Paint booth builders need a robot that sprays long workpieces hung on either side of a central track. They buy a six-axis painting robot on a floor rail as one finished unit, anchor it in their booth and connect their own control cabinet. One unit must cover the whole booth, because a second arm would double their cost. The paint is water-based and the booth builder keeps the area unclassified, but mist settles everywhere and the unit is washed down by hand. It works two shifts. Fitters must be able to change the worn end of the arm on site.

The maker is a mid-sized machine builder. It has its own machining, gear cutting, sheet metal, welding, painting and assembly. Regular suppliers cover forging, moulding, every common kind of casting, extrusion, heat treatment, electronics and catalogue drive parts.

| Need | Target or limit |
|---|---|
| Volume | 100 units a year |
| Payload | 35 kg, centre up to 200 mm in front of the tool face and 150 mm off its axis |
| Reach, swivel axis to wrist centre | 2,538 mm |
| Rail | stroke at least 4.5 m, 750 mm/s |
| Joint speed | arm at least 120°/s, wrist at least 220°/s |
| Repeatability at the tool | ±0.5 mm |
| Floor space, rail with its cables | 8.5 m by 1.5 m |
| Mass | at most 2,000 kg |
| Floor | concrete, up to 10 mm out of level |
| Tool face | ISO 9409-1-80-6-M8 |
| Protection | IP54 |
| Supply | 380 V, three-phase |
| Cost to make, without cabinet | at most €60,000 |

The designer's answer:

**What the outstretched arm weighs on its shoulder**

The worst static case is the arm level, with the tool's centre 2.80 m from the shoulder. I estimate the links at 85 kg for the lower arm, 95 for the elbow with its motors, 30 for the forearm and 20 for the wrist. With levers of 0.5, 1.2, 1.8 and 2.4 m, and the 35 kg tool, the shoulder holds 356 kg·m × 9.81 = 3.5 kN m. This number drives the layout. Each kilogram at the wrist costs 23 N m there.

The reach splits into 145 mm from swivel to shoulder, a 1,150 mm lower arm, and a forearm of 1,225 mm set 210 mm above the elbow: 145 + 1,150 + 1,243 = 2,538 mm.

**Wrist motors at the elbow, and no balancer**

Three wrist motors weigh 3.7 kg each. Moving the bend and twist motors from the elbow to the wrist would add 7.3 × 9.81 × 1.24 = 89 N m at the shoulder, nearly all of the 100 or so that it has to spare, and put motors and cables in the spray. All three therefore stay at the elbow, and two nested shafts carry bend and twist forward. No wire crosses the wrist. The price is three pairs of mitre gears and three spur gears in the wrist.

A balancer would allow a smaller shoulder motor, but it adds joints that collect paint. A 4 kW motor through 171:1 gives 25.5 × 171 = 4,360 N m before losses. The axis is rated at 3,600 N m, so on the estimated masses it holds the arm unaided, by 3%.

The lower arm hangs on one side of the shoulder reducer. A yoke would need a second bearing and a wider turret. The reducer's own bearings take 7,050 N m, more than the swivel's whole 6,300 N m peak.

**Each joint against its load**

- Swivel: 2,500 N m rated. The stretched arm has about 760 kg m², so the 6,300 N m peak reaches 180°/s in 0.4 s. Tilting is 3.9 kN m against 12.7 kN m in the main bearings.
- Elbow: about 1,100 N m needed, 1,225 given by the reducer, behind a 2 kW motor.
- Roll and bend: the tool's centre lies at most 404 mm from the wrist centre, so 343 N × 0.404 m = 139 N m, about 160 with the wrist itself. They give 225 and 200 N m.
- Twist: 343 × 0.15 = 51 N m needed, 78 given.

Cycloidal reducers serve the first four joints. Strain wave units fit the narrow wrist.

The arm must work on both sides and along the rail both ways, so the swivel covers the full circle, a half turn each way. A fixed peg and stop always lose their own width. Here the peg swings a small lever over, which stops the turret at ±182°.

**A bed that carries lift as well as weight**

Arm, carriage and tool move as about 935 kg. With the arm out sideways, 3.9 kN m over the 500 mm gauge loads one guide with 12 kN and lifts the other by 3 kN. Plain rollers would need keepers, so I use size 35 profile guides. With the arm held diagonally, the worst block sees about 8 kN against its 60.2 kN rating.

The bed is two S235 box sections, 100 × 150 × 4 mm. As a single span of 1,050 mm, a beam sinks about 0.23 mm under that 12 kN. Feet at twice the spacing would save about half of the sixteen, but the sag would grow eightfold. An iron bed of the same outline with 15 mm walls would add nearly 500 kg and break the mass limit.

Only the pads on top are milled, after welding. Levelling studs at each foot leave 15 mm of upward adjustment for the floor.

**Moving along 5.2 m**

A ball screw loses. At 40 mm diameter and 5 m length it whirls near 195 rpm, yet a 40 mm lead needs 1,125 rpm. A rack has no such limit.

The pinion advances 300 mm a turn. A 3 kW motor at 1,500 rpm through 10:1 gives exactly 750 mm/s. The 19 N m motor delivers 3.7 kN after losses, enough for nearly 3 m/s² with the motor's own rotor counted. The gearbox stands on a sliding plate with a jack screw, so the mesh is set on the built rail.

At full speed the carriage holds ½ × 935 × 0.75² = 263 J. The motor's 5.5 kg rotor, at 1,500 rpm, adds up to about 100 J. If the drive still pushes with its peak of 9 kN, a 50 mm stroke brings in another 9,000 × 0.05 = 450 J, 813 J in all. Four foam buffers of 50 mm would absorb 360 J, less than half. Each end therefore has four hydraulic buffers of 310 J, 1,240 J together, which stop the carriage without help from the motor's brake. Their 25 mm heads land on the bellows frame against the end of the carriage plate, where foam blocks large enough would hang over its edges.

**Iron up to the elbow, aluminium beyond**

At 100 a year and €60,000 a unit, sand casting wins for the hollow bodies. Patterns are cheap enough to spread over a year's arms, while dies are not. Weldments would need many fitted webs round the reducer seats.

The base is grey iron. Turret and lower arm are ductile iron, which is stronger and bends before it breaks. From the elbow outward everything cast is A356, where mass costs most. Castings carry draft and 3 mm of stock on machined seats. Most brackets, covers and carriage parts are cut plate or bent sheet, which needs no tooling. The gears and pinions cut in-house are case-hardened 16MnCr5.

**Two shafts inside one forearm**

The twist shaft is 12 mm thick. At 360°/s it turns at 3,000 rpm, but over a free length of 1.17 m it would whirl near 1,070. Two small bearings inside the surrounding tube shorten the span. I estimate 4,000 rpm with them, to be tested. Both shafts are located in the wrist head alone, and their other bearings slide as the forearm warms.

**Mist, cables and grease**

Pleated bellows cover guides and rack. At the end of the stroke the longer one opens to 5,910 mm of its 6,000. Side skirts on the carriage close the gap between the two covers.

Supply cables run in a floor trough and a chain beside the bed. The arm's harness rises through a 64 mm bore in the swivel, so it twists rather than winds. It then hangs in free loops past shoulder and elbow, laid out for bends of 105 mm or more.

**Bought, built and serviced**

Motors, reducers, guides, chain, bellows, bearings and mitre gears are catalogue parts, all motors wound for 380 V. The bed is levelled first, then come guides, racks, carriage and drive. Swivel and base are joined on a bench. The arm is built outward from there, and bellows go on last. Eight M8 screws, reached from outside, hold the wrist. Once the motor plate and rear gears are off, it draws out with both shafts.

**Check against the brief**

- Payload: to be tested. The shoulder has only 3% in hand on estimated masses. The links must be weighed first; heavier ones need a larger drive.
- Reach: met, 2,538 mm.
- Rail: met, 5.2 m against 4.5, at the 750 mm/s asked.
- Joint speed: to be tested. The axes are geared for at least 140°/s in the arm and 250°/s in the wrist, but lifting the stretched arm at 120°/s takes 3,500 × 2.1 = 7.3 kW from a 4 kW motor, which it can give only for moments. Its heating over a spraying cycle must be worked out, and a larger motor fitted if it runs too hot.
- Repeatability: to be tested. One arcminute at the swivel moves the stretched tool by over 0.8 mm, and no output has a second encoder. The lost motion of all axes must be summed at the tool.
- Floor space: met, about 7.6 by 1.36 m of 8.5 by 1.5.
- Mass: met on estimates. A sum over the pieces gives about 1,810 kg against 2,000, over the 1,600 budgeted, so the first unit must be weighed.
- Floor: met for the bed, with 15 mm of adjustment against 10. The cable trough has none. It needs slotted steel shims, not in the model yet, up to 10 mm for each of its five stands, whose anchors reach 16 mm above their nuts.
- Tool face and supply: met, with six M8 threads on an 80 mm circle and seven 380 V motors.
- IP54: to be tested, hand washing included, once the bought parts are specified to it.
- Two shifts: not shown. The life of reducers, gears and bearings has to be calculated.
- Volume: not shown. None of the processes chosen needs a costly die, but the shop hours for 100 a year are still to be counted.
- Cost: not costed. Sand castings, cut plate and catalogue drives serve it, but quotes and hours must be added up against €60,000.

Known weak spots: the fork clears the wrist's neck by an estimated 2.6 mm at full bend, from which the casting tolerances have yet to be taken, and short cut edges need deburring by hand. Motors and switches have no explosion protection, so solvent paint is ruled out.

design.py (build123d, millimetres) builds the pieces and their assembly, and ends with product, the parts list, where each made piece names the folder of its shop programs. Its other words: bodies: what moves as one, the first standing still; joins: how the copies of a body hold; joints: a tree, each at 0 in the pose drawn; flexible: thin and springy; stops: copies that meet at the end of a range; loops: pins that close a linkage; couples: gears, screws, belts and cables; followers: pushed along until they touch; cables: drawn only; order: each copy with the way it comes from, and how far; show: about six seconds of the product at work; stands: false if it is held, hung or bolted down; mounted: what a wall, door or bench holds; hosted: borne by the machine named in part_of; pushed: stays until it is moved on; slings: cloth or cord fast to two bodies; part_of: the larger machine; yearly: how many are made in a year; spec: the ratings, loads, sizes and flows of such a product; aside: pushed off its place meanwhile; drives: what moves each axis; tools: tool points with their payload; tolerances: datums, sizes and fits that matter, by piece. Part 1 of 5:

FILE: design.py
"""Long-reach six-axis robot (35 kg, 2538 mm) on a bellows-covered floor rail for a paint booth."""

import functools
import math
from bisect import bisect
from collections import namedtuple
from itertools import accumulate

from build123d import *


Bolts = namedtuple("Bolts", "m length grip points")  # cap screws; grip lies between the head and the joint face
Seat = namedtuple("Seat", "floor d height boss fit band", defaults=(0, False, None))  # a round machined cut that rises from its floor
Motor = namedtuple("Motor", "frame pilot stator brake encoder shaft reach key bolts plug")  # stator, brake, encoder: where each ends
Plug = namedtuple("Plug", "m pitch length")
Reducer = namedtuple("Reducer", "flange barrel carrier bore spigot length case out")
Bearing = namedtuple("Bearing", "bore outside width")
Circlip = namedtuple("Circlip", "groove slot thick wide lug")
Strip = namedtuple("Strip", "thick radius width path")  # bent sheet: inside radius, and the corners of its middle line

FORE, AFT, LEFT, RIGHT, UP, DOWN = (1, 0, 0), (-1, 0, 0), (0, 1, 0), (0, -1, 0), (0, 0, 1), (0, 0, -1)


def facing(way, x=0, y=0, z=0):
    """The plane through (x, y, z) that looks that way."""
    return Plane((x, y, z), x_dir=UP if way[0] else FORE, z_dir=way)


def polar(radius, angle):
    return radius * math.cos(math.radians(angle)), radius * math.sin(math.radians(angle))


def ring(d, count, first=0):
    return [polar(d / 2, first + 360 * k / count) for k in range(count)]


def corners(x, y):
    return [(x, y), (-x, y), (-x, -y), (x, -y)]


def row(length, pitch):
    return [pitch * (k + 0.5) for k in range(round(length / pitch))]


# ---- Standard sizes
PITCH = {3: 0.5, 4: 0.7, 5: 0.8, 6: 1, 8: 1.25, 10: 1.5, 12: 1.75, 16: 2, 20: 2.5}
CLEARANCE = {3: 3.4, 4: 4.5, 5: 5.5, 6: 6.6, 8: 9, 10: 11, 12: 13.5, 16: 17.5, 20: 22}
HEAD = {3: 5.5, 4: 7, 5: 8.5, 6: 10, 8: 13, 10: 16, 12: 18, 16: 24, 20: 30}
SINK = {3: 6.5, 4: 8, 5: 10, 6: 11, 8: 15, 10: 18, 12: 20, 16: 26, 20: 36}
SOCKET = {3: 2.5, 4: 3, 5: 4, 6: 5, 8: 6, 10: 8, 12: 10, 16: 14, 20: 17}
KEY_W, KEY_L, KEY_SUNK, KEY_ROOM = 4, 10, 2.5, 1.8  # DIN 6885 key of the wrist's gears
MOTOR_KEY_PROUD = 2.5
B6001, B6701, B6805, B6810, B6909 = Bearing(12, 28, 8), Bearing(12, 18, 4), Bearing(25, 37, 7), Bearing(50, 65, 7), Bearing(45, 68, 12)
BEARING_RELIEF = 22  # clears the inner ring of a 6001
CLIP_12, CLIP_25 = Circlip(11.5, 1.1, 1, 1.8, 3.3), Circlip(24, 1.3, 1.2, 3, 4.4)
CLIP_37 = Circlip(39, 1.6, 1.5, 3.6, 5.4)  # DIN 472
DRAFT, STOCK, GATE, BIG_GATE = 1.5, 3, 26, 34  # of the castings
SLIP, PRESS, SNUG, LEAD_IN = 0.04, 0.02, 0.01, 0.5  # play of a pilot, grip of a press fit and of a bearing ring, chamfer at all three
FLOAT, SHIM = 0.02, 0.5  # play of a bearing ring that slides in its seat; DIN 988 shims, chosen to set a mitre's mesh
TIGHT, END_PLAY = 0.09, 0.2  # grip of a large press fit that nothing else holds; axial play of a short shaft
BACKLASH, LID_T = 0.08, 4
DOWEL, DOWEL_HOLE, DOWEL_SLIDE = (6, 16), 9, 6.03
BIG_DOWEL, BIG_DOWEL_HOLE, BIG_DOWEL_SLIDE = (12, 30), 16, 12.03

# ---- Axes, and the pose
SEAT_Z, SHOULDER_X, SHOULDER_Z = 520, 145, 540
LOWER_ARM, ELBOW_RISE, FOREARM, FLANGE_X = 1150, 210, 1225, 175
LEAN, ROLL = 18, 40
TRAVEL = (-3650, 1550)
J1_RANGE, J2_RANGE, J3_RANGE, STOP_OVERRUN = (-180, 180), (-90, 135), (-80, 206), 2  # the hard stops lie that far beyond the ranges

# ---- Bed
BED_START, BED_LENGTH, GAUGE = -4950, 7550, 500
STATIONS = [-4850 + 1050 * k for k in range(8)]
FEET = 2 * len(STATIONS)
BEAM_W, BEAM_H, BEAM_WALL, BEAM_R, BEAM_Z = 100, 150, 4, 8, 57
BEAM_TOP, BEAM_LENGTH = BEAM_Z + BEAM_H, BED_LENGTH / 2
CROSS_W, CROSS_LENGTH, VENT_D = 100, GAUGE - BEAM_W, 6
FLOOR_PLATE, FLOOR_PLATE_X, ANCHORS = (150, 280, 20), 425, [(45, 110), (45, -110)]
STUD_X, STUD_M, STUD_LENGTH, NUT_ACROSS, NUT_H, THIN_NUT_H = 385, 20, 90, 30, 18, 10
FOOT, FOOT_X = (220, 160, 15), 310
GUSSET_TIP, GUSSET_H = 9, BEAM_H - BEAM_WALL  # the tip runs up inside the bellows to the beam's top flange, which takes its thrust
GUSSET, GUSSET_T, GUSSET_Y = [(0, 0), (120, 0), (120, 20), (GUSSET_TIP, 120, 20), (GUSSET_TIP, GUSSET_H), (0, GUSSET_H)], 10, 62
END_PLATE_T = 8
PAD_START, PAD_LENGTH, PAD_COUNT, PAD_BAR, PAD_H = -4775, 1200, 6, 18, 15
GUIDE_PAD_W, RACK_PAD_W = 90, 120  # each pad is welded over both webs of its beam
GUIDE_Z = BEAM_TOP + PAD_H
GUIDE_W, GUIDE_H, GUIDE_WAIST, GUIDE_PITCH = 34, 29, 25, 80  # profile guide, size 35
BLOCK_TOP, BLOCK_GAP, BLOCK_BODY, BLOCK_FLANGE, BLOCK_Y = 48, 7.5, (68, 138), (100, 106, 18), (-330, 240)
GUIDE_BOLTS = Bolts(8, 30, 17, [(0, y) for y in row(PAD_LENGTH, GUIDE_PITCH)])
BLOCK_BOLTS = Bolts(10, 30, 16, corners(41, 31))

# ---- Rack and pinion, module 3, helical
RACK_MODULE, RACK_PITCH, RACK_SIDE, RACK_COUNT, PINION_TEETH = 3, 10, 29, 5, 30
RACK_GAP = 0.4  # between two racks, which a counter-rack sets to pitch before they are screwed down
HELIX = math.degrees(math.acos(RACK_MODULE * math.pi / RACK_PITCH))
PINION_R = PINION_TEETH * RACK_PITCH / (2 * math.pi)
PINION_W, PINION_HUB, PINION_BORE, PINION_KEY, PINION_KEY_ROOM = 26, (64, 45), 40, 12, 3.3
PINION_SHRINK, PINION_KEY_L = 0.04, 50  # the shrink fit alone holds 1100 N m
DRIVE_X, DRIVE_Y = 125, -500
RACK_X, RACK_Z = DRIVE_X + PINION_R, GUIDE_Z + RACK_SIDE / 2
RACK_BACK = RACK_SIDE - RACK_MODULE
RACK_BOLTS = Bolts(6, 30, 20, [(15, y) for y in row(PAD_LENGTH, 100)])
PINION_WASHER = (52, 12)
PINION_BOLT = Bolts(12, 35, PINION_WASHER[1] + 1, [(0, 0)])

# ---- Carriage
DECK_W, DECK_Y, DECK_T = 620, (-640, 330), 28
DECK_Z = GUIDE_Z + BLOCK_TOP
DECK_TOP = DECK_Z + DECK_T
PLATE_STOCK, DECK_WINDOW, SEAT_WINDOW, DRIVER_WAY, BLOCK_LANE = 30, (300, 290, 40), (220, 220, 60), 19, 124
SKIM = 1  # faced off the carriage plate on both sides, and off the riser's foot
RISER_W, RISER_L, RISER_FOOT_T, RISER_SEAT_T, RISER_WEB_T = 400, 510, 19, 28, 12
RISER_H = SEAT_Z - RISER_SEAT_T - RISER_FOOT_T - DECK_TOP
RISER_SIDE_X, RISER_CROSS_Y, RISER_SIDE_L = 184, 168, 490
RISER_BOLTS = Bolts(16, 45, RISER_FOOT_T, corners(45, 222) + corners(135, 232))
RISER_DOWELS = [(90, 225), (-90, -225)]
GEARBOX_SPIGOT, GEARBOX_BODY, GEARBOX_FOOT, GEARBOX_H, GEARBOX_HEAD = 130, 150, (160, 24), 214, 47
DRIVE_PLATE, DRIVE_WINDOW, DRIVE_SLIDE, WASHER = (190, 250, 14), (176, 156, 12), 2, (13, 24, 2.5)  # the gearbox's plate slides either way to set the mesh
GEARBOX_BOLTS = Bolts(12, 35, DRIVE_PLATE[2], ring(185, 4, 45))
DRIVE_BOLTS = Bolts(12, 40, DRIVE_PLATE[2] + WASHER[2], corners(65, 105) + [(0, 105), (0, -105)])
JACK, JACK_NUT = (20, 60, 20), (13, 6.8)  # its screw pushes the plate toward the rack and backs it
JACK_AT = (DRIVE_X - DRIVE_PLATE[0] / 2 - 5 - JACK[0] / 2, DRIVE_Y)
JACK_BOLTS, JACK_SCREW, JACK_Z = Bolts(8, 40, JACK[2], [(0, 20), (0, -20)]), Bolts(8, 35, 35, [(0, 0)]), 10
SKIRT_T, SKIRT_HEM = 2, BEAM_Z + GUSSET_H + 5  # a skirt on each side closes the gap between the bellows
SKIRT_BOLTS = Bolts(6, 10, SKIRT_T, [(0, -395), (0, 0), (0, 395)])
OILER_AT, OILER_TANK, OILER_HEAD, OILER_Z = (-222, -540), (116, 100, 150), (104, 100, 150), 325
OILER_STAND = Strip(5, 5, 100, [(62, 2.5), (2.5, 2.5), (2.5, 330)])
OILER_STAND_BOLTS = Bolts(6, 16, 5, [(-32, 38), (32, 38)])
OILER_BOLTS, OILER_BOLT_Z = Bolts(6, 16, 5, [(-32, 0), (32, 0)]), 290
MANIFOLD, MANIFOLD_AT = (130, 22, 20), (-90, -320)
MANIFOLD_BOLTS = Bolts(6, 30, 20, [(-56, 0), (56, 0)])
OIL_WAYS, OIL_WAY_D = [(-250, -420), (250, -420), (-250, 320), (250, 320), (15, -445)], 9
SWITCH_X, SWITCH_Y, SWITCH_M, SWITCH_LENGTH, SWITCH_Z = -125, (-600, -550, 295), 18, 85, 234
OVERRUN = 25  # from the end of the range to the buffer
CAM = Strip(4, 4, 90, [(2, 0), (2, 98), (95, 98)])
CAM_Z = 130
BUFFER_M, BUFFER_BACK, BUFFER_H, BUFFER_STROKE, BUFFER_X, BUFFER_Z = 33, 110, 80, 50, (-105, -35, 35, 105), 284  # level with the carriage plate
BUFFER_NUT, BUFFER_ROD, BUFFER_HEAD = (41, 10), 10, (25, 8)
STOP_BAR, STOP_BAR_T = [(200, 80), (200, 190), (150, 200), (138, 312, 20)], 30

# ---- Bellows
BELLOWS_W, BELLOWS_TOP, BELLOWS_HEM, PLEAT_DEPTH, PLEATS, CLOTH = 700, 360, 180, 35, 90, 1.2
SHOE_LIP, SHOE_PLAY = 10, 1  # a lip beside each guide keeps the folds off the gussets
FRAME_T, FRAME_OPENING, FRAME_HOLE = 5, (630, 256), 7
FRAME_BOLTS, FRAME_BOLT_Z = Bolts(6, 16, END_PLATE_T, [(-290, 0), (0, 0), (290, 0)]), DECK_TOP + 18  # from outside the cloth into the tapped frames
CLEAT = Strip(3, 3, 36, [(32, 1.5), (1.5, 1.5), (1.5, 28)])  # holds a frame on the carriage
CLEAT_BOLTS, CLEAT_FRAME_BOLT = Bolts(6, 16, CLEAT.thick, [(-9, 22), (9, 22)]), Bolts(6, 10, CLEAT.thick, [(0, 0)])
CLEAT_BACK = facing(LEFT, z=FRAME_BOLT_Z - DECK_TOP)
NEAR_BELLOWS = (BED_START + FRAME_T, DECK_Y[0] - FRAME_T)
FAR_BELLOWS = (DECK_Y[1] + FRAME_T, BED_START + BED_LENGTH - FRAME_T)

# ---- Trough, cable chain and tow bracket
TROUGH_X, TROUGH_Z, TROUGH_START, TROUGH_COUNT, TROUGH_STAND_Y = 680, 48, -4900, 7, 870
TROUGH = Strip(2, 2, 1050, [(-126, 85), (-109, 85), (-109, 1), (109, 1), (109, 85), (126, 85)])
TROUGH_STAND = Strip(6, 6, 80, [(-178, 3), (-112, 3), (-112, 45), (112, 45), (112, 3), (178, 3)])
TROUGH_ANCHOR_X = 155
PLAIN_TROUGHS, TROUGH_WINDOW, TROUGH_WINDOW_Y = 4, (70, 740, 3), 430  # the lengths beyond these have a window in the floor
TROUGH_TIE, TROUGH_TIE_Y = (250, 30, 5), -1000
STANDS = (3, 0, 1, 5, 6)  # the lengths of trough that have one; the first holds the chain's fixed end
STAND_Y = [TROUGH_START + TROUGH.width * k + TROUGH_STAND_Y for k in STANDS]
TROUGH_BOLTS = Bolts(6, 16, 2, [(-70, 0), (70, 0)])
CHAIN_W, CHAIN_H, CHAIN_PITCH, CHAIN_WALL, CHAIN_BAR = 204, 80, 175, 14, (72, 8)
CHAIN_TURNS = [0] * 13 + [36] * 5 + [0] * 6
CHAIN_Z = TROUGH_Z + TROUGH.thick + CHAIN_H / 2
CHAIN_LINKS = list(accumulate(CHAIN_TURNS[1:], lambda at, turn: at * Pos(0, CHAIN_PITCH / 2) * Rot(turn, 0, 0) * Pos(0, CHAIN_PITCH / 2), initial=Location()))
TOW_Y, TOW_Z = STAND_Y[0] + CHAIN_LINKS[-1].position.Y, CHAIN_Z + CHAIN_LINKS[-1].position.Z - CHAIN_H / 2
TOW_T, TOW_SHELF_X, TOW_SHELF_Y, TOW_CHEEK_Y = 8, (430, 790), (-100, 265), (-92, 142)
TOW_FOOT, TOW_FOOT_AT = (88, 280, 10), (266, 25)
TOW_CHEEK_H = TOW_Z - TOW_T - DECK_TOP - TOW_FOOT[2]
TOW_CHEEK = [(236, 0), (302, 0), (350, 140, 20), (480, TOW_CHEEK_H - 50, 20), (785, TOW_CHEEK_H - 16), (785, TOW_CHEEK_H), (436, TOW_CHEEK_H), (405, 225, 10), (250, 195, 20)]
TOW_BOLTS = Bolts(10, 30, TOW_FOOT[2], corners(22, 80))
CHAIN_BOLTS = TROUGH_BOLTS._replace(grip=CHAIN_BAR[1])

# ---- Earthing
EARTH_LUG, BED_EARTH, TROUGH_EARTH, DECK_EARTH = (12, 24), (280, 120), (-150, -26), (285, -170)
EARTH_BOLT = Bolts(6, 10, 4, [(0, 0)])

# ---- Motors and reducers
M12_PLUG, M23_PLUG, M40_PLUG, SOCKET_H = Plug(12, 1, 34), Plug(23, 1, 34), Plug(40, 1.5, 44), 14
RAIL_MOTOR = Motor(180, 114.3, 135, 190, 232, 35, 70, 10, Bolts(12, 40, 18, ring(200, 4, 45)), M23_PLUG)
MAIN_MOTOR = Motor(160, 110, 122, 180, 214, 28, 55, 8, Bolts(12, 35, 18, ring(184, 4, 45)), M40_PLUG)
ELBOW_MOTOR = Motor(130, 110, 120, 168, 200, 22, 45, 6, Bolts(8, 30, 14, ring(145, 4, 45)), M23_PLUG)
WRIST_MOTOR = Motor(80, 70, 92, 130, 158, 19, 32, 6, Bolts(6, 20, 9, ring(90, 4, 45)), M23_PLUG)
PILOT_H, O_RING = 6, 2
PILOT_DEPTH = 5  # of a reducer's output in its link
J1 = Reducer(390, 326, 270, 120, 12, 110, Bolts(12, 50, 28, ring(358, 16, 11.25)), Bolts(16, 55, 30, ring(220, 12, 15)))
J2 = Reducer(325, 276, 240, 46, 12, 85, Bolts(12, 50, 28, ring(301, 16, 11.25)), Bolts(16, 55, 30, ring(190, 12, 15)))
J3 = Reducer(221, 182, 156, 38, 12, 70, Bolts(10, 40, 20, ring(202, 12, 15)), Bolts(12, 50, 28, ring(120, 10)))
J4 = Reducer(208, 170, 145, 54, 40, 32, Bolts(8, 30, 14, ring(190, 12, 15)), Bolts(10, 40, 22, ring(84, 8)))
J5 = Reducer(164, 128, 102, 40, 8, 47, Bolts(6, 25, 14, ring(146, 12, 15)), Bolts(8, 80, 68, ring(86, 12)))
J6 = Reducer(138, 110, 92, 30, 15, 28, Bolts(5, 20, 10, ring(124, 12, 15)), Bolts(6, 16, 5.5, ring(66, 6, 15)))
J6_DOWEL = ring(66, 1, 225)
J1_RATIO, J2_RATIO, J3_RATIO, J4_RATIO, J5_RATIO, J6_RATIO, RAIL_RATIO = 36, 171, 141, 80, 80, 50, 10

# ---- Harness
TRUNK_D, LEAD_D, SIGNAL_D, SQUEEZE = 28, 14, 7, 0.6  # clamps and glands are that much smaller than their cables
CLAMP, CLAMP_H = (30, 59), 21  # one half of a DIN 3015 clamp
CLAMP_BOLTS, LEADS_ASIDE = Bolts(6, 50, 2 * CLAMP_H, [(0, -20), (0, 20)]), (-6, 8)
Strand = namedtuple("Strand", "d socket transit gland")  # its socket and height there, its place (y, z) in the base's transit and (x, y) in the turret's gland
J1_POWER, J1_SIGNAL = Strand(LEAD_D, (0, 35), (-30, 70), (-4, -21)), Strand(SIGNAL_D, (1, -20), (-45, 92), (13, -22))
J2_POWER, J2_SIGNAL = Strand(LEAD_D, (0, 8), (-4, 70), (-22, -5)), Strand(SIGNAL_D, (1, 20), (-17, 94), (-20, -20))
TRUNK = Strand(TRUNK_D, (0, -30), (30, 72), (2, 15))
STRANDS = [J1_POWER, J1_SIGNAL, J2_POWER, J2_SIGNAL, TRUNK]
GLAND_D, GLAND_T, CLAMP_SPACER_T = 92, 8, 20
TABLE_BOLTS = Bolts(6, 30, CLAMP_SPACER_T, [(0, -35), (0, 35)])
CLAMP_SPACER = [(-12, 47, 5), (-12, -47, 5), (34, -71, 5), (66, -17, 5), (12, 47, 5)]
SPACER_CLAMP = facing(UP, 35, -35, CLAMP_SPACER_T).rotated((0, 0, -30))  # it aims the harness away from the shoulder's axis
# Free loops of 790 at the shoulder and 850 at the elbow bend on 105 or more through both ranges
LOOP_R, LOOP_LEAD = 110, 80
SHOULDER_LOOP, ELBOW_LOOP = [(-45, -575, 260), (180, -450, 415)], [(-65, -445, 230), (215, -435, 245)]

# ---- Base; on the arm x is forward, y to its left
BASE_FOOT, BASE_R, BASE_H, BASE_ROOM_R, BASE_ROOM_H = (385, 455, 28), 190, 218, 168, 122
BASE_BOLTS = Bolts(20, 50, 26, corners(105, 204) + corners(160, 204))
BASE_DOWELS = [(0, 210), (0, -210)]
TURRET_Z = 265
BASE_DECK = facing(DOWN, z=TURRET_Z - J1.length)
BOX_X, BOX_W, BOX_TOP, BOX_WALL = (-392, -212), 300, 243, 15
BOX_NECK, BOX_TUNNEL = (220, 200), (140, 70, 15)
TUNNEL_Z = BASE_ROOM_H - BOX_TUNNEL[1] / 2 - 5
TRANSIT = Plane.YZ.offset(-195)
BOX_FACE = facing(AFT, BOX_X[0], z=(BASE_FOOT[2] + BOX_TOP) / 2)
PANEL, BOX_MOUTH = (214, 288, 5), (BOX_TOP - BASE_FOOT[2] - 2 * BOX_WALL, BOX_W - 2 * BOX_WALL - 12, 12)
GASKET_T, GASKET_SET = 1.5, 1.2  # as cut, and under the plate
PANEL_BOLTS = Bolts(5, 16, PANEL[2], corners(80, 137) + [(100, 0), (-100, 0)])
PANEL_PLUGS, PLUG_CUTOUT, PLUG_FRAME, PLUG_HOOD = [(5, 75), (5, 10)], (108, 35), (144, 43, 5), (120, 43, 62)  # size 24 B
PLUG_BOLTS = Bolts(4, 10, PLUG_FRAME[2], corners(65, 16))
USER_SOCKET_AT, USER_SOCKET_M, AIR_PORT_AT, AIR_PORT_M = (65, -50), 20, (65, -100), 16
BOARD, BOARD_AT, BOARD_STANDOFF, BOARD_HOLE = (50, 70, 1.6), (5, -78), 8, 3.2
BOARD_BOLTS = Bolts(3, 6, BOARD[2], corners(20, 30))
BATTERY, BATTERY_AT = (32, 54, 18), (-58, -78)
BATTERY_BOLTS = Bolts(3, 6, 2, [(0, -33), (0, 33)])
CABLE_TUBE, CABLE_TUBE_Z = (80, 64), (125, 312)
TUBE_SEAL = Bearing(80, 100, 10)
DRAIN, DRAIN_M, DRAIN_R, DRAIN_D = facing(FORE, BASE_R - 4, z=139), 20, 50, 12  # of the swivel's grease
# A peg under the turret swings this lever over against a pad, so that J1 has a stop beyond each half turn
PEG_R, PEG_BOLT = 226, Bolts(20, 30, 0, [(0, 0)])
LEVER, LEVER_HOLE, LEVER_SEAT, LEVER_SWING = (127, 36, 15), 16.1, facing(UP, -345, z=BOX_TOP + 4), 20
LEVER_PIN, LEVER_PIN_BOLT = (16, 16, 24, 11), Bolts(12, 18, 0, [(0, 0)])  # ISO 7379: shoulder, head and thread
LEVER_PAD, LEVER_PAD_AT, LEVER_LUG = (36, 14, 8), 90, (40, 40)
LEVER_FACES = [Plane(LEVER_SEAT.location * Rot(0, 0, side * LEVER_SWING) * facing((0, -side, 0), LEVER_PAD_AT, side * (LEVER[1] / 2 + LEVER_PAD[2]), LEVER[2] / 2).location) for side in (1, -1)]
PEG_SEAT = facing(DOWN, PEG_R, z=LEVER_SEAT.origin.Z + PEG_BOLT.m)
BASE_SEATS = [
    Seat(facing(UP, z=TURRET_Z - J1.length + PILOT_DEPTH), 330, 8),
    Seat(facing(UP, z=TURRET_Z - J1.length), J1.carrier, PILOT_DEPTH, fit=True),
    Seat(facing(UP, z=CABLE_TUBE_Z[0]), CABLE_TUBE[0], J1.out.grip, fit=True),
    Seat(LEVER_SEAT, 60, 4),
    Seat(DRAIN, 30, 6),
]

# ---- Turret
TURRET_R, TURRET_TOP, DRUM_R, DRUM_Y = 205, 327, 183, (-88, 22)
TURRET_LEG = [(52, 290), (222, 278), (312, 466), (52, 466)]
TURRET_POCKET = [(82, 338, 8), (212, 338, 8), (232, 376, 8), (145, 362), (82, 372, 8)]
DISH_R, J2_MOTOR_TURN = (148, 122), 120
J2_SEAT, J2_MOTOR = facing(RIGHT, SHOULDER_X, -95, SHOULDER_Z), facing(LEFT, SHOULDER_X, -30, SHOULDER_Z).rotated((0, J2_MOTOR_TURN, 0))
J1_MODULE, J1_TEETH, J1_GEAR_Z, J1_GEAR_W = 2, (27, 99), 280, 20
TOWER_AT, TOWER_D, TOWER_BORE, TOWER_PAD_T = polar(J1_MODULE * sum(J1_TEETH) / 2, 120), 124, 74, 34
J1_SEAT, J1_MOTOR = facing(DOWN, z=TURRET_Z), facing(UP, *TOWER_AT, 470).rotated((0, 0, 180))
J1_PINION_REACH, J1_PINION_HUB, J1_PINION_BOLT = J1_MOTOR.origin.Z - J1_GEAR_Z, 44, Bolts(8, 40, 25, [(0, 0)])
GEAR_ROOM_D, GEAR_ROOM_Z = 216, 304
J1_JOURNAL, J1_COLLAR = GEAR_ROOM_Z + 2 - J1_MOTOR.origin.Z, 48.5  # a bearing beside the teeth keeps their force off the motor shaft
J2_DOG_R, J3_DOG_R, DOG, STOP_PAD_T = 212, 140, (50, 50, 36), 20  # the dogs are cast on the lower arm
STOP_GAP = DOG[1] / 2 + STOP_PAD_T  # from the arm's middle plane to the lug that it meets
STOP_LUG, STOP_LUG_Y = [(168, STOP_GAP), (242, STOP_GAP), (222, STOP_GAP + 56), (142, STOP_GAP + 56)], -174
DRUM_LUGS, DRUM_LUG = (62, 82), (165, 212, 26)
SLING_BOSSES, SLING_BOSS = (-100, 115), (42, 52, 200)
SLING_FACES, SLING_BOLT = [facing(LEFT, x, SLING_BOSS[2], TURRET_Z + 30) for x in SLING_BOSSES], Bolts(16, 18, 0, [(0, 0)])
TURRET_PAD = facing(UP, -170, -30, 334)
HARNESS_STAND = Strip(5, 5, 112, [(-42, 2.5), (32, 2.5), (32, 212)])
HARNESS_STAND_EDGE = [(-28, -1), (28, -1), (28, 212, 4), (-45, 212, 8), (-86, 110, 8), (-80, 52, 8), (-28, 40, 8)]
HARNESS_STAND_BOLTS = Bolts(6, 16, HARNESS_STAND.thick, [(0, -26), (0, 8)])
TURRET_LID = [(58, 331, 4), (212, 331, 4), (246, 398, 4), (145, 384), (58, 398, 4)]
TURRET_LID_BOLTS = Bolts(5, 12, LID_T, [(69, -350), (232, -389)])
TURRET_PLUGS = [facing(LEFT, TOWER_AT[0], TOWER_AT[1] + 66, 420), *[facing(LEFT, SHOULDER_X + x, -14, SHOULDER_Z + z) for x, z in (polar(127, 60), polar(127, -30))], facing(UP, 66, 72, 322)]
TURRET_PORTS = (40, 66, 66, 22)  # how deep the grease ways are drilled; each room has a filler and a vent
TABLE_CLAMP, TABLE_FLAT = Plane((0, -190, 320), RIGHT, UP), (32, 220)
GLAND_Z = GEAR_ROOM_Z + TUBE_SEAL.width
TOWER_SEAT = Seat(facing(DOWN, *TOWER_AT, GEAR_ROOM_Z + 24), B6909.outside + FLOAT, 24, band="H6")  # it is bored in one set-up with the motor's pilot
TURRET_SEATS = [
    Seat(J1_SEAT, 520, 9),
    Seat(J1_SEAT.offset(-J1.spigot - 1), J1.barrel, J1.spigot + 1, fit=True),
    Seat(facing(DOWN, z=GEAR_ROOM_Z), GEAR_ROOM_D, 26),
    Seat(facing(DOWN, z=GEAR_ROOM_Z + TUBE_SEAL.width), TUBE_SEAL.outside, TUBE_SEAL.width, fit=True),
    Seat(facing(DOWN, *TOWER_AT, GEAR_ROOM_Z), B6909.outside + 4, 26),
    Seat(facing(DOWN, z=TURRET_TOP + 1), GLAND_D, TURRET_TOP + 1 - GLAND_Z, fit=True, band="H11"),
    Seat(J2_SEAT, 336, 6),
    Seat(J2_SEAT.offset(-J2.spigot - 1), J2.barrel, J2.spigot + 1, fit=True),
    Seat(J2_MOTOR, 228, 5),
    Seat(J2_MOTOR.offset(-PILOT_H - 1), MAIN_MOTOR.pilot, PILOT_H + 1, fit=True),
    Seat(J1_MOTOR.offset(-PILOT_H - 1), MAIN_MOTOR.pilot, PILOT_H + 1, fit=True),
    Seat(TURRET_PAD, 120, 6),
    Seat(PEG_SEAT, SINK[PEG_BOLT.m], 8),
    *[Seat(at, 72, STOCK + 1) for at in SLING_FACES],
    *[Seat(at, 30, 40) for at in TURRET_PLUGS],
]

# ---- Lower arm; x along it, y to the rear, z outward from the robot's middle plane
ARM_PARTING, ARM_WALL = 226, 9
ARM_GATE = facing(AFT, -168.5, z=ARM_PARTING)
ARM_ROWS = [(x, -half, half, inner, outer, 6, ARM_PARTING) for x, half, inner, outer in [
    (-168, 168, 183, 298), (8, 168, 183, 298), (90, 152, 183, 301), (170, 127, 183, 306), (260, 108, 184, 312), (380, 101, 186, 314),
    (560, 100, 184, 310), (800, 100, 162, 292), (980, 102, 158, 279), (1070, 114, 158, 271), (1142, 121, 158, 268), (1271, 121, 158, 268)]]
ARM_ROOM_ROWS = [(x, -half, half, inner, outer, 6, ARM_PARTING) for x, half, inner, outer in [
    (156, 116, 183, 304), (260, 108, 184, 312), (380, 101, 186, 314), (560, 100, 184, 310), (800, 100, 162, 292), (980, 102, 158, 279), (1040, 103, 158, 273)]]
Hub = namedtuple("Hub", "x reducer face rim room lid lid_bolts")
J2_HUB = Hub(0, J2, 95 + J2.length, 300, 284, 318, Bolts(5, 12, LID_T, ring(302, 6, 30)))
J3_HUB = Hub(LOWER_ARM, J3, 85 + J3.length, 270, 192, 226, Bolts(5, 12, LID_T, ring(210, 4, 45)))
LID_CLAMP_X, ARM_CLAMPS = (105, -80), [facing(UP, 450, 0, 317), facing(UP, 760, 0, 301)]
PORT_D, PORTS = 72, [facing(DOWN, 318, 0, 183), facing(DOWN, 862, 0, 157), facing(UP, 300, 0, 315), facing(UP, 930, 0, 287)]
DOG_ROOTS = [facing(DOWN, J2_DOG_R, 0, 178), facing(DOWN, LOWER_ARM - J3_DOG_R, 0, 153)]
DOG_FACES = [Plane(root.location * facing(way, 0, way[1] * DOG[1] / 2, DOG[2] / 2).location) for root in DOG_ROOTS for way in (LEFT, RIGHT)]
ARM_LUGS, ARM_LUG = [(205, 132), (945, 124), (1015, -128)], (40, 60, 44)
ARM_SEATS = [
    *[seat for hub in (J2_HUB, J3_HUB) for seat in (
        Seat(facing(DOWN, hub.x, 0, hub.face - PILOT_DEPTH), hub.reducer.carrier + 50, 4),
        Seat(facing(DOWN, hub.x, 0, hub.face), hub.reducer.carrier, PILOT_DEPTH, fit=True),
        Seat(facing(UP, hub.x, 0, hub.rim), hub.lid + 6, 10))],
    *[seat for at in PORTS for seat in (Seat(at, PORT_D + 26, 5), Seat(at.offset(-20), PORT_D, 20))],
    *[Seat(at, 80, 4) for at in ARM_CLAMPS],
]

# ---- Elbow housing, about the elbow axis
ELBOW_R, ELBOW_Y, ELBOW_DISH_R = 120, (-80, 12), (98, 92)
J3_SEAT, J3_MOTOR = facing(RIGHT, y=-85), facing(LEFT, y=-30).rotated((0, 180, 0))
HOUSING_R, HOUSING_X, GEAR_ROOM_R, GEAR_ROOM_FLOOR, GEAR_ROOM_SILL, GEAR_ROOM_X = 130, (92, 197), 110, -64, 22, 166
J4_SEAT, HOUSING_BACK = facing(FORE, HOUSING_X[1], z=ELBOW_RISE), facing(AFT, HOUSING_X[0], z=ELBOW_RISE)
ELBOW_WEB = [(70, 80), (106, -40), (160, 10, 30), (192, 100), (100, 110)]
ELBOW_EAR = [(194, 325), (194, 386, 4), (122, 386, 4), (122, 370, 4), (164, 365, 10), (158, 325)]
J3_LUG_R, J3_LUG_Y = (122, 166), -146
J3_LUG_WEB = (102, 140, 56)  # joins the stop lug to the drum
SIDE_PAD, SIDE_PAD_X, SIDE_PAD_Y = (66, 132), 133, 134
SIDE_BOLTS = Bolts(6, 16, LID_T, corners(20, 52))
SIDE_SHEET = [(36, 140, 14), (-64, 140, 6), (-64, -262, 6), (-30, -262, 10), (30, -120, 60), (36, -60)]
SIDE_CLAMP = (-44, -125)
FRONT_SHEET = [(-32, 66, 6), (-32, -66, 6), (70, -80, 10), (88, -128, 10), (56, -212, 4), (100, -236, 4), (160, -130, 10), (120, 66, 20)]
JUNCTION_AT, JUNCTION, JUNCTION_GLAND = (104, -89), (40, 40, 40), 16  # in the one sector that the lower arm never sweeps
JUNCTION_D, JUNCTION_BOLTS = 34, Bolts(4, 12, 8, [(0, -26), (0, 26)])
OUTLETS_AT = [(106, -165), (92, -200)]  # of the tool's wires and air
WRIST_MODULE, WRIST_TEETH, WRIST_GEAR_W = 1.5, (42, 54), 14
WRIST_CENTRES = WRIST_MODULE * sum(WRIST_TEETH) / 2
GEAR_X = (139, 121, 101)  # rear faces of the gears of J4, J5 and J6
WRIST_PINION_REACH, WRIST_PINION_HUB, WRIST_PINION_BOLT = 81, 32, Bolts(6, 40, 28, [(0, 0)])
WRIST_MOTOR_AT = [polar(WRIST_CENTRES, angle) for angle in (240, 120, 0)]
MOTOR_PADS = [HOUSING_X[0] - x - WRIST_GEAR_W + WRIST_PINION_REACH for x in GEAR_X]
MOTOR_PLATE_T, MOTOR_PLATE_EDGE, MOTOR_PAD = 13, -86, 86
MOTOR_PLATE_BOLTS = Bolts(6, 25, 11, [polar(120, a) for a in (28, 54, 80, -28, -54, -80)] + [(-74.5, 0)])
MOTOR_PLATE_DOWELS = [polar(120, 41), polar(120, -67)]
ELBOW_PLUGS = [facing(LEFT, 0, -30, -78), facing(UP, 108, 0, ELBOW_RISE + HOUSING_R - 2), facing(LEFT, 0, -30, 78)]
ELBOW_PORTS, MOTOR_PLATE_PLUG = (30, 22, 30), facing(UP, *polar(94, 60), MOTOR_PLATE_BOLTS.grip)
ELBOW_SEATS = [
    Seat(ELBOW_PLUGS[1], 18, 4),
    Seat(J3_SEAT, 232, 5),
    Seat(J3_SEAT.offset(-J3.spigot - 1), J3.barrel, J3.spigot + 1, fit=True),
    Seat(J3_MOTOR, 176, 5),
    Seat(J3_MOTOR.offset(-PILOT_H - 1), ELBOW_MOTOR.pilot, PILOT_H + 1, fit=True),
    Seat(J4_SEAT, 250, 8),
    Seat(J4_SEAT.offset(-J4.spigot - 1), J4.barrel, J4.spigot + 1, fit=True),
    Seat(facing(LEFT, SIDE_PAD_X, SIDE_PAD_Y, ELBOW_RISE), 150, 4),
    Seat(facing(RIGHT, SIDE_PAD_X, -SIDE_PAD_Y, ELBOW_RISE), 150, 4),
]
MOTOR_PLATE_SEATS = [
    Seat(facing(DOWN), 276, 4),
    Seat(MOTOR_PLATE_PLUG, 19, 3),
    Seat(facing(DOWN, z=B6001.width + 2), B6001.outside + FLOAT, B6001.width + 2, fit=True, band="JS6"),
    *[Seat(facing(UP, *at, high), 118, 4) for at, high in zip(WRIST_MOTOR_AT, MOTOR_PADS)],
    *[Seat(facing(UP, *at, -1), WRIST_MOTOR.pilot, high + 1, fit=True) for at, high in zip(WRIST_MOTOR_AT, MOTOR_PADS)],
]

# ---- Forearm; x from the elbow axis
TUBE_X, TUBE_D, TUBE_WALL, TUBE_MOUTH, TUBE_SPOT_FACE = (HOUSING_X[1] + J4.length, 470), 155, 10, 114, 26
FOREARM_X = (TUBE_X[1], 1140)
FOREARM_ROWS = [(x, -wide, wide, -high, high, full, 0) for x, wide, high, full in [
    (476, 57, 57, 6), (595, 57, 57, 6), (700, 53, 53, 2.3), (860, 51, 51, 2), (1030, 48, 48, 2), (1075, 49, 48, 2.3), (1122, 48, 40, 4), (1143, 48, 40, 4)]]
FOREARM_ROOM = [(15, 430), (15, 478), (23, 486), (46, 488), (46, 690), (40, 1010), (21, 1076), (21, 1118), (17, 1124), (17, 1175)]
FOREARM_NOTCH = [(80, 598), (58.5, 600, 4), (58.5, 690), (80, 690)]
FOREARM_PLUG, FOREARM_PORT = facing(DOWN, 528, z=-55), 14
FOREARM_BOLTS = Bolts(8, 30, 14, ring(136, 4, 14) + ring(136, 4, -14))
FLANGE_BACK, FLANGE_NECK = facing(FORE, FOREARM_X[0] + FOREARM_BOLTS.grip), 116
# The wrist is screwed on from outside and draws out with both its shafts
NECK_SPIGOT, NECK_WAY, NECK_BOLTS, NECK_DOWELS = 48, 40, Bolts(8, 30, 14, corners(8, 38.5) + corners(24, 38.5)), ring(64, 2)
NECK_BACK, NECK_WAIST = facing(AFT, FOREARM_X[1] - NECK_BOLTS.grip), 63
NECK_FLAT = [(1015, 60), (1015, 51), (1080, 30.5, 20), (1123, 30.5, 3), (1123, 60)]
# Both long shafts are located in the wrist head alone; their other bearings slide in their seats as the forearm warms
TAIL_X, STEADY_X = TUBE_X[0] + 4, FOREARM_X[0] - 1
TUBE_SEATS = [
    Seat(facing(AFT, TUBE_X[0] - PILOT_DEPTH), 164, 7),
    Seat(facing(AFT, TUBE_X[0]), J4.carrier, PILOT_DEPTH, fit=True),
    Seat(facing(AFT, TUBE_X[0] + 26), B6805.outside + FLOAT, 26, fit=True, band="JS6"),
    Seat(facing(FORE, TUBE_X[1]), 164, 7),
    Seat(facing(FORE, TUBE_X[1] - 6), 120, 6, fit=True),
]
FOREARM_SEATS = [
    Seat(facing(AFT, FOREARM_X[0] - 5), 160, 6),
    Seat(facing(AFT, FOREARM_X[0]), 166, 5, TUBE_SEATS[-1].d - SLIP, True),
    Seat(facing(AFT, FOREARM_X[0] + 15), B6805.outside + FLOAT, 20, fit=True, band="JS6"),
    Seat(facing(FORE, FOREARM_X[1]), 118, 5),
    Seat(facing(FORE, FOREARM_X[1] - 6), NECK_SPIGOT, 6, fit=True),
    Seat(facing(FORE, FOREARM_X[1] - 24), NECK_WAY, 18),
    Seat(FOREARM_PLUG, 20, 3),
]
BEND_TUBE, TWIST_SHAFT_D, SLEEVE_END = (25, 4), 12, 40
BEND_TUBE_X, TWIST_SHAFT_X = (GEAR_X[1] - 3.5, FOREARM - 30), (HOUSING_X[0] - B6001.width, FOREARM + 42)
BEND_GEAR_BORE, TWIST_GEAR_BORE, CASE_GEAR_BORE = BEND_TUBE[0], TWIST_SHAFT_D, TWIST_SHAFT_D + 0.03
ROLL_GEAR_BORE = SLEEVE_END - 2 * PRESS
TUBE_SEAT_D, TUBE_SEAT_DEPTH = B6701.outside + 0.03, 135  # a bearing in each end of the tube lifts the twist shaft's whirling speed to 4000 rpm

# ---- Wrist, about its centre
Mitre = namedtuple("Mitre", "module teeth face hub back")  # back: from the apex to the hub's end
BEND_MITRE, TWIST_MITRE = Mitre(2, 28, 9, 36, 48), Mitre(1.5, 20, 6, 22, 27)
HEAD_R, HEAD_HALF, HEAD_BORE, HEAD_FLOOR = 56, 48, 60, -48
NECK_X = FOREARM_X[1] - FOREARM
NECK_ROWS = [(NECK_X - 8, -48, 48, -40, 40, 4, 0), (-60, -48, 48, -40, 40, 4, 0), (-15, -45, 45, -45, 45, 4, 0)]
HEAD_LIP, BEND_SPACER, TWIST_TOE = 4, (25.1, 27), 11.9  # a spacer as long as the lip lies on each side of the bend tube's bearing
HEAD_BEARING_X = HEAD_FLOOR - HEAD_LIP - B6805.width
HEAD_BOLTS = J5.out._replace(points=[at for at in J5.out.points if abs(at[1]) > HEAD_BORE / 2])  # through the head, above and below its bore
NOSE_D, NOSE_X = 68, (34, 46)
NOSE_PLUGS, SPACER = [facing(UP, 0, y, NOSE_X[1]) for y in (24, -24)], (12.1, 16)
CHEEK_Y, TRUNNION_D, CROSS_SEAT_Y, CROSS_WAY = 72, 62, 38, 33.5
V_RING_STRETCH, V_RING_LIP = 0.7, 0.8
CROSS_TOP_Y = CHEEK_Y - END_PLAY - B6805.width
CASE_MODULE, CASE_TEETH, CASE_GEAR_Y, CASE_GEAR_W, IDLER_W = 1.5, 30, 88, 14, 16
CASE_STEP = CASE_MODULE * CASE_TEETH
CASE_X, CASE_W, CASE_R, CASE_TOP, CASE_FLOOR, CASE_ROOM = (-42, 132), 90, 24, 106, 86, 54
CASE_LID_T, CASE_GATE = 4, facing(AFT, CASE_X[0] - 2, CASE_FLOOR - 0.5)
CASE_BOLTS = Bolts(6, 40, 27, [(x, y) for x in (91, 111) for y in (-35, 35)])
CASE_DOWELS = [(101, 27), (101, -27)]
CASE_LID_BOLTS = Bolts(5, 12, CASE_LID_T, [(x, side * y) for x, y in [(-27, 24), (45, 36), (122, 19)] for side in (1, -1)])
CROSS_COLLAR, IDLER_COLLAR = 28, 16
FORK_RING_D, FORK_RING_Y = 200, (-78, -52)
FORK_BRIDGE = [(62, 13, 6), (88, 44, 8), (131, 44, 6), (132.5, 0)]  # its back clears the head's neck at both ends of the bend
FORK_NOSE_R = 70
J5_SEAT, J6_SEAT = facing(LEFT, y=FORK_RING_Y[0] - J5.case.grip), facing(FORE, 135)
FORK_SIDE, HEAD_SIDE = facing(RIGHT, y=FORK_RING_Y[0]), facing(RIGHT, y=FORK_RING_Y[0] - J5.case.grip + J5.length)
HEAD_FACE = facing(LEFT, y=HEAD_SIDE.origin.Y)
J5_SHOULDER, J6_SHOULDER = -J5_SEAT.origin.Y - BEND_MITRE.back - SHIM, 2 * CASE_STEP + TWIST_MITRE.back + SHIM - J6_SEAT.origin.X  # on the reducers' input shafts
J5_KEY, J6_KEY = J5_SHOULDER + 9, J6_SHOULDER - 7
FORK_PLUGS, FORK_PORTS = [facing(RIGHT, 111, -FORK_NOSE_R), facing(UP, 96, z=43)], (56, 28)
CASE_PLUGS = [(CASE_STEP / 2, 21), (1.5 * CASE_STEP, -21)]
BEND_RIM = 8
BEND_COVER = [(66, 29), (80, 25), (87, 17), (87, BEND_RIM), (FORK_RING_D / 2 - 1, BEND_RIM), (FORK_RING_D / 2, BEND_RIM - 1), (FORK_RING_D / 2, 0)]
BEND_COVER_ROOM = [(83.5, 0), (83.5, 15), (78.5, 21), (65, 25)]
BEND_COVER_BOLTS = Bolts(5, 16, BEND_RIM, ring(186, 6, 30))
TOOL_D, TOOL_T, TOOL_PILOT, TOOL_PIN = 100, 15, (50, 6), 8  # ISO 9409-1-80-6-M8
TOOL_BOLTS, TOOL_PIN_AT = Bolts(8, 12, 0, ring(80, 6, 30)), ring(80, 1)
TOOL_FACE = FLANGE_X - J6_SEAT.origin.X - J6.length
HEAD_SEATS = [
    Seat(facing(RIGHT, y=-HEAD_HALF), 116, 6),
    Seat(HEAD_SIDE, J5.carrier, 3, fit=True),
    Seat(facing(RIGHT), HEAD_BORE + 2, 45),
    Seat(facing(LEFT, y=CHEEK_Y + B6810.width), 68, 5),
    Seat(facing(LEFT, y=CHEEK_Y), 92, B6810.width, B6810.bore + PRESS, True, (-0.015, 0.015)),
    Seat(facing(LEFT, y=CHEEK_Y - 1), 96, 1, B6810.bore + 5),
    Seat(facing(LEFT, y=CROSS_SEAT_Y), B6805.outside - PRESS, CHEEK_Y + B6810.width - CROSS_SEAT_Y, fit=True, band="JS6"),
    Seat(facing(LEFT, y=20), CROSS_WAY, CROSS_SEAT_Y - 20),
    Seat(facing(FORE, NOSE_X[0]), NOSE_D, 24, fit=True),
    Seat(facing(FORE, HEAD_FLOOR), HEAD_BORE, NOSE_X[0] - HEAD_FLOOR),
    Seat(facing(AFT, NECK_X - 5), 118, 5),
    Seat(facing(AFT, NECK_X), 118, 5, NECK_SPIGOT - SLIP, True),
    Seat(facing(AFT, HEAD_FLOOR - HEAD_LIP), B6805.outside - PRESS, HEAD_FLOOR - HEAD_LIP - NECK_X + 5, fit=True, band="JS6"),
    Seat(facing(AFT, HEAD_FLOOR + 1), CROSS_WAY, HEAD_LIP + 1),
]
HEAD_GROOVE, NECK_GROOVE = (Seat(at, CLIP_37.groove, CLIP_37.slot) for at in (facing(LEFT, y=CHEEK_Y), facing(AFT, HEAD_BEARING_X)))
FORK_SEATS = [
    Seat(FORK_SIDE, 210, 6),
    Seat(facing(RIGHT, y=FORK_RING_Y[1] + 2), J5.barrel, 28, fit=True),
    Seat(J6_SEAT, 150, 6),
    Seat(J6_SEAT.offset(-J6.spigot - 1), J6.barrel, J6.spigot + 1, fit=True),
    Seat(facing(FORE, 73), 40, 46),
    Seat(facing(LEFT, 2 * CASE_STEP + 8, CHEEK_Y), 120, 5),
    Seat(facing(LEFT, 2 * CASE_STEP, CROSS_SEAT_Y), B6805.outside - PRESS, CHEEK_Y - CROSS_SEAT_Y, fit=True, band="JS6"),
    Seat(facing(LEFT, 2 * CASE_STEP, 6), CROSS_WAY, CROSS_SEAT_Y - 6),
    Seat(FORK_PLUGS[0], 18, 4),
    Seat(FORK_PLUGS[1], 19, 22),
]
CASE_SEATS = [
    Seat(facing(RIGHT, CASE_STEP, CHEEK_Y), 200, 4),
    Seat(facing(RIGHT, y=CHEEK_Y + B6810.width + 2), B6810.outside + FLOAT, B6810.width + 2, fit=True, band="JS6"),  # the reducer alone locates the fork
    Seat(facing(RIGHT, y=CASE_FLOOR + 1), CROSS_WAY, 10),
    Seat(facing(RIGHT, 2 * CASE_STEP, CASE_FLOOR + 1), CROSS_WAY, 19),
    Seat(facing(LEFT, CASE_STEP, CASE_TOP), 200, 4),
    Seat(facing(LEFT, CASE_STEP, CASE_FLOOR - 1), 26, 2),
]

# ---- Zeroing: each joint has a reamed hole in both its links, and a two-pin gauge enters both only at its zero
ZERO_D, ZERO_DEPTH = 4, 6
ZERO_HOLES = {
    "Base": [facing(RIGHT, 0, 2 - BASE_R, BASE_H - 18)],
    "Turret": [facing(RIGHT, 0, -TURRET_R, TURRET_Z + 12), facing(FORE, SHOULDER_X + DRUM_R - 1, -65, SHOULDER_Z)],
    "Lower arm": [facing(RIGHT, 0, ARM_ROWS[0][1], ARM_PARTING), facing(LEFT, LOWER_ARM, ARM_ROWS[-1][2], ARM_PARTING)],
    "Elbow housing": [facing(AFT, 1 - ELBOW_R, -50), facing(LEFT, 175, HOUSING_R, ELBOW_RISE)],
    "Arm tube": [facing(LEFT, TUBE_X[0] + 12, TUBE_D / 2)],
    "Wrist head": [facing(DOWN, 11, -30, -HEAD_R)],
    "Fork": [facing(DOWN, 11, -72, -FORK_RING_D / 2), facing(DOWN, 128, 0, -FORK_NOSE_R)],
    "Tool flange": [facing(AFT, -TOOL_D / 2, z=TOOL_FACE / 2)],
}


# ---- Sculpted bodies
def cross_section(x, y0, y1, z0, z1, n, mid, slope, side):
    """The outline across X at x: y0 to y1 wide at height mid, z0 to z1 high. n: 2 an ellipse, 3 full, 6 nearly square; (above, below) if they differ. Both halves lean in from mid by slope, the draft."""
    y, half, edges = (y0 + y1) / 2, (y1 - y0) / 2, []
    for high, power in zip((z1 - mid, z0 - mid), n if isinstance(n, tuple) else (n, n)):
        if abs(high) < 1e-6:
            edges.append(Edge.make_line((x, y1, mid), (x, y0, mid)))
            continue
        lean = min(slope * abs(high), 0.6 * half)
        turns = [k * math.pi / 400 for k in range(401)]
        rise = [abs(math.sin(t)) ** (2 / power) if 0 < k < 400 else 0 for k, t in enumerate(turns)]
        fine = [Vector(x, y + (half - lean * r) * math.copysign(abs(math.cos(t)) ** (2 / power), math.cos(t)), mid + high * r) for t, r in zip(turns, rise)]
        run = [0, *accumulate((b - a).length for a, b in zip(fine, fine[1:]))]
        spots = [(bisect(run, s := run[-1] * k / 12) - 1, s) for k in range(1, 12)]
        points = [fine[0], *(fine[i] + (fine[i + 1] - fine[i]) * ((s - run[i]) / (run[i + 1] - run[i])) for i, s in spots), fine[-1]]
        ways = [Vector(0, -lean, way * high).normalized() * (run[-1] / 12) for way in (1, -1)]
        edges.append(Edge.make_spline(points, ways, parameters=list(range(13)), scale=False))
    return Wire([edges[side < 0], Edge.make_line((x, y0, mid), (x, y1, mid))] if side else edges)


def rounded(s, depth, how):
    """Rows that close the end s over depth: a "dome", a barrel about "y" or "z" (which narrows at its tip, for draft), or "flat" with an edge of that radius."""
    x, y0, y1, z0, z1, n, mid = s
    y, out = (y0 + y1) / 2, []
    for f in (0.12, 0.2, 0.3, 0.4, 0.5, 0.6, 0.7, 0.8, 0.87, 0.93, 0.97, 0.99, 1):
        fy, fz = {"dome": (f, f), "y": (1, f), "z": (f, 1 - (1 - f) ** 4 * 1.3), "flat": (1, 1)}[how]
        edge = abs(depth) * (1 - f) * (how == "flat")
        out.append((x + depth * (1 - math.sqrt(1 - f * f)), y + (y0 - y) * fy + edge, y + (y1 - y) * fy - edge, mid + (z0 - mid) * fz + edge, mid + (z1 - mid) * fz - edge, n, mid))
    return out

def even(rows):
    """Rows at even steps, on curves that pass through the given ones and never overshoot them: a loft through uneven sections bulges."""
    flat = [(*r[:5], *(r[5] if isinstance(r[5], tuple) else (r[5], r[5])), r[6]) for r in rows]
    steps = [math.hypot(b[0] - a[0], max(abs(v - u) for u, v in zip(a[1:5], b[1:5]))) for a, b in zip(flat, flat[1:])]
    rates = [[(v - u) / h for u, v in zip(a, b)] for a, b, h in zip(flat, flat[1:], steps)]
    slopes = [rates[0], *([2 * p * q / (p + q) if p * q > 0 else 0 for p, q in zip(a, b)] for a, b in zip(rates, rates[1:])), rates[-1]]
    out, count = [], min(max(round(sum(steps) / 15), 20), 40)
    for i in range(count):
        s, k = i * sum(steps) / (count - 1), 0
        while k < len(steps) - 1 and s > steps[k]:
            s, k = s - steps[k], k + 1
        t, h = s / steps[k], steps[k]
        r = [(1 + 2 * t) * (1 - t) ** 2 * a + t * (1 - t) ** 2 * h * p + t * t * (3 - 2 * t) * b + t * t * (t - 1) * h * q for a, b, p, q in zip(flat[k], flat[k + 1], slopes[k], slopes[k + 1])]
        out.append((*r[:5], (r[5], r[6]), r[7]))
    return out


def laid(rows, wall, start, end, past):
    rows = [(*r[:5], r[5] if len(r) > 5 else 2.5, r[6] if len(r) > 6 else (r[3] + r[4]) / 2) for r in rows]
    if wall:
        slope = lambda k, i: (rows[min(k + 1, len(rows) - 1)][i] - rows[max(k - 1, 0)][i]) / (rows[min(k + 1, len(rows) - 1)][0] - rows[max(k - 1, 0)][0])
        rows = [(r[0], *(r[i] + wall * math.hypot(1, slope(k, i)) * (1 if i % 2 else -1) for i in range(1, 5)), *r[5:]) for k, r in enumerate(rows)]
    for way, how in ((1, start), (-1, end)):
        first, rest = (rows[0], rows[1:]) if way > 0 else (rows[-1], rows[-2::-1])
        first = (first[0] + way * (wall if how else -past * bool(wall)), *first[1:])
        rows = ((rounded(first, way * max(how[0] - wall, 1), how[1]) if how else [first]) + rest)[::way]
    return even(rows)


def body(rows, wall=0.0, start=None, end=None, side=0, past=1.0, draft=1.5, at=Plane.XY):
    """A smooth solid along X through rows (x, y0, y1, z0, z1, n, mid); n and mid may be left off; mid = z0 (a flat bottom) is for solid bodies with square or dome ends only.
    start, end: (depth, "dome", "y", "z" or "flat") closes that end inside the first or last x, round or with an edge radius, and the next row lies further in than depth; None cuts it square and leaves it open.
    With wall: the room inside, which runs past an open end. side: 1 or -1 gives only what lies above or below mid; a room then reaches 1 past it, so that a half shell is the one less the other. at: where X, Y and Z lie."""
    rows = [(*r[:6], r[6] - side * bool(wall)) for r in laid(rows, wall, start, end, past)]
    near = [(rows[max(k - 1, 0)], rows[min(k + 1, len(rows) - 1)]) for k in range(len(rows))]
    steep = [min(math.hypot(1, max(abs(b[1] - a[1]), abs(b[2] - a[2])) / (b[0] - a[0])), 4) for a, b in near]
    return Solid.make_loft([at * cross_section(*r, math.tan(math.radians(draft)) * s, side) for r, s in zip(rows, steep)])


# ---- Sketches and features that several pieces share
def outline(points, plane=Plane.XY):
    """A polygon; a third number rounds that corner."""
    area = sum(a[0] * b[1] - a[1] * b[0] for a, b in zip(points, [*points[1:], points[0]]))
    with BuildSketch(plane) as sketch:
        Polygon(*[p[:2] for p in points][::1 if area > 0 else -1], align=None)
        for x, y, radius in (p for p in points if len(p) == 3):
            fillet(sketch.vertices().sort_by_distance((x, y, 0))[0], radius)
    return sketch.sketch


def both_sides(half):
    return [*half, *[(-p[0], *p[1:]) for p in half[::-1] if p[0]]]


def discs(d, plane=Plane.XY, points=((0, 0),)):
    with BuildSketch(plane) as sketch:
        with Locations(*points):
            Circle(d / 2)
    return sketch.sketch


def oblong(x, y, radius=0, plane=Plane.XY, points=((0, 0),)):
    with BuildSketch(plane) as sketch:
        with Locations(*points):
            RectangleRounded(x, y, radius) if radius else Rectangle(x, y)
    return sketch.sketch


def hexagon(across, plane=Plane.XY):
    with BuildSketch(plane) as sketch:
        RegularPolygon(across / 2, 6, major_radius=False)
    return sketch.sketch


def spoke(lug, angle, plane):
    """A lug (from radius, to radius, width) that points away from the plane's origin."""
    with BuildSketch(plane) as sketch:
        with PolarLocations((lug[0] + lug[1]) / 2, 1, angle):
            RectangleRounded(lug[1] - lug[0], lug[2], 8)
    return sketch.sketch


def strip_section(strip, plane):
    """The end view of a bent strip."""
    path = [Vector(p) for p in strip.path]
    ways = [(b - a).normalized() for a, b in zip(path, path[1:])]
    sides = {1: [], -1: []}
    for point, before, after in zip(path, [ways[0], *ways], [*ways, ways[-1]]):
        out = Vector(UP).cross(before + after) / (1 + before.dot(after)) * strip.thick / 2
        turn = before.cross(after).Z
        for side, found in sides.items():
            radius = [strip.radius + strip.thick * (turn * side < 0)] if turn else []
            found.append((point.X + side * out.X, point.Y + side * out.Y, *radius))
    return outline(sides[1] + sides[-1][::-1], plane)


def tooth_angle(module, teeth, radius, helix=0, backlash=BACKLASH):
    """Half the angle that an involute tooth fills at this radius."""
    slant = math.cos(math.radians(helix))
    pitch_r, pressure = module * teeth / 2 / slant, math.atan(math.tan(math.radians(20)) / slant)
    there = math.acos(min(pitch_r * math.cos(pressure) / radius, 1))
    return math.degrees(math.pi / 2 / teeth - backlash / 2 / pitch_r + math.tan(pressure) - pressure - math.tan(there) + there)


def gear_outline(module, teeth, plane=Plane.XY, helix=0):
    """Involute teeth, one of them on +x."""
    pitch_r = module * teeth / 2 / math.cos(math.radians(helix))
    flank = [(r := pitch_r + module * h, tooth_angle(module, teeth, r, helix)) for h in (-1.25, -0.7, -0.2, 0.4, 1)]
    step = 360 / teeth
    rising, falling = [polar(r, -half) for r, half in flank], [polar(r, half) for r, half in flank[::-1]]
    with BuildLine() as tooth:
        Spline(*rising)
        Line(rising[-1], falling[0])
        Spline(*falling)
        Line(falling[-1], polar(flank[0][0], step - flank[0][1]))
    rim = Wire([Rot(0, 0, k * step) * edge for k in range(teeth) for edge in tooth.edges()])
    with BuildSketch(plane) as sketch:
        add(Face(rim))
    return sketch.sketch


def spin(profile, plane=Plane.XY, mode=Mode.ADD):
    """Revolves (radius, height) points about the plane's normal."""
    revolve(outline(profile, Plane(plane.origin, plane.x_dir, -plane.y_dir)), Axis(plane.origin, plane.z_dir), mode=mode)


def drafted(sketch, ahead, behind, mode=Mode.ADD):
    """A prism, or a pocket, with draft to both sides of the parting."""
    taper = DRAFT if mode == Mode.ADD else -DRAFT
    extrude(sketch, ahead, taper=taper, mode=mode)
    extrude([-face for face in sketch.faces()][0], behind, taper=taper, mode=mode)


def roof(face, pull):
    """A low ridge on a face that stands across the parting, so that it leaves the sand."""
    slope, box = math.tan(math.radians(DRAFT)), face.bounding_box()
    rise = slope * abs(box.size.dot(Vector(pull))) / 2 + 0.2
    with BuildPart() as ridge:
        extrude(face, rise + 1)
        for side in (1, -1):
            split(bisect_by=Plane(box.center() + face.normal_at() * rise, z_dir=face.normal_at() + Vector(pull) * side * slope), keep=Keep.BOTTOM)
    return ridge.part


def end_roofs(part, axis, pull, which=(0, -1)):
    ends = part.faces().filter_by(axis).sort_by(axis)
    return [roof(ends[k], pull) for k in which]


def gate_pad(gate, pull, size=GATE):
    """The boss at the parting that the runner is milled from."""
    drafted(oblong(12, size + 8, 0, Plane(gate.origin, gate.z_dir, pull), [(-4, 0)]), size / 2 + 1, size / 2 + 1)


def sink(sketch, depth):
    extrude(sketch, -depth, mode=Mode.SUBTRACT)


def thread_depth(bolts):
    return math.ceil(bolts.length - bolts.grip + 1.5 * PITCH[bolts.m])


def tap(face, bolts, through=0):
    """Tapped holes under a joint face."""
    sink(discs(bolts.m, face, bolts.points), through or thread_depth(bolts))
    if not through:
        sink(discs(round(bolts.m - PITCH[bolts.m], 1), face, bolts.points), thread_depth(bolts) + 2 * PITCH[bolts.m])


def drill(face, bolts, counterbore=0, d=0):
    """Clearance holes above a joint face, with counterbores or spot faces of that height."""
    extrude(discs(CLEARANCE[bolts.m], face, bolts.points), bolts.grip, mode=Mode.SUBTRACT)
    if counterbore:
        extrude(discs(d or SINK[bolts.m], face.offset(bolts.grip), bolts.points), counterbore, mode=Mode.SUBTRACT)


def machine(seats):
    """Cuts the seats; those that fit get a lead-in."""
    for floor, d, high, boss, fit, _ in seats:
        inner = [(boss / 2 - LEAD_IN, high), (boss / 2, high - LEAD_IN)] if fit and boss else [(boss / 2, high)]
        outer = [(d / 2, high - LEAD_IN), (d / 2 + LEAD_IN, high)] if fit and not boss else [(d / 2, high)]
        spin([(boss / 2, 0), (d / 2, 0), *outer, *inner], floor, Mode.SUBTRACT)


def grease_port(face, depth):
    sink(discs(10, face), 11)  # M10 x 1
    sink(discs(9, face), depth)


def zero_holes(name):
    for face in ZERO_HOLES[name]:
        sink(discs(ZERO_D, face.offset(2)), ZERO_DEPTH + 2)


def sleeve(bore, d, start, end):
    """The profile of a bush or, with no bore, a pin, with lead-ins at both ends."""
    r, big = bore / 2, d / 2
    inside = [(r + LEAD_IN, end), (r, end - LEAD_IN), (r, start + LEAD_IN), (r + LEAD_IN, start)] if bore else [(0, end), (0, start)]
    return [(big - LEAD_IN, start), (big, start + LEAD_IN), (big, end - LEAD_IN), (big - LEAD_IN, end), *inside]


def keyed_bore(d, start, end, key=KEY_W, room=KEY_ROOM):
    spin([(0, start), *sleeve(d, d, start, end)[:3:-1], (0, end)], mode=Mode.SUBTRACT)
    sink(oblong(d / 2 + room, key, 0, Plane.XY.offset(end), [((d / 2 + room) / 2, 0)]), end - start)


def key_seats(d, heights):
    with BuildSketch(facing(FORE, d / 2 - KEY_SUNK)) as seats:
        with Locations(*[(z, 0) for z in heights]):
            SlotOverall(KEY_L, KEY_W)
    extrude(seats.sketch, KEY_W, mode=Mode.SUBTRACT)


def clip_grooves(size, heights):
    for z in heights:
        machine([Seat(Plane.XY.offset(z), size.groove + 4, size.slot, size.groove)])


def fitted_key(d, z, length, width, proud):
    """The DIN 6885 key that a bought unit's shaft comes with; it is h9, and sits snug in a JS9 keyway."""
    with BuildSketch(facing(FORE, d / 2 + proud, z=z)) as key:
        SlotOverall(length, width)
    extrude(key.sketch, -proud - 2)
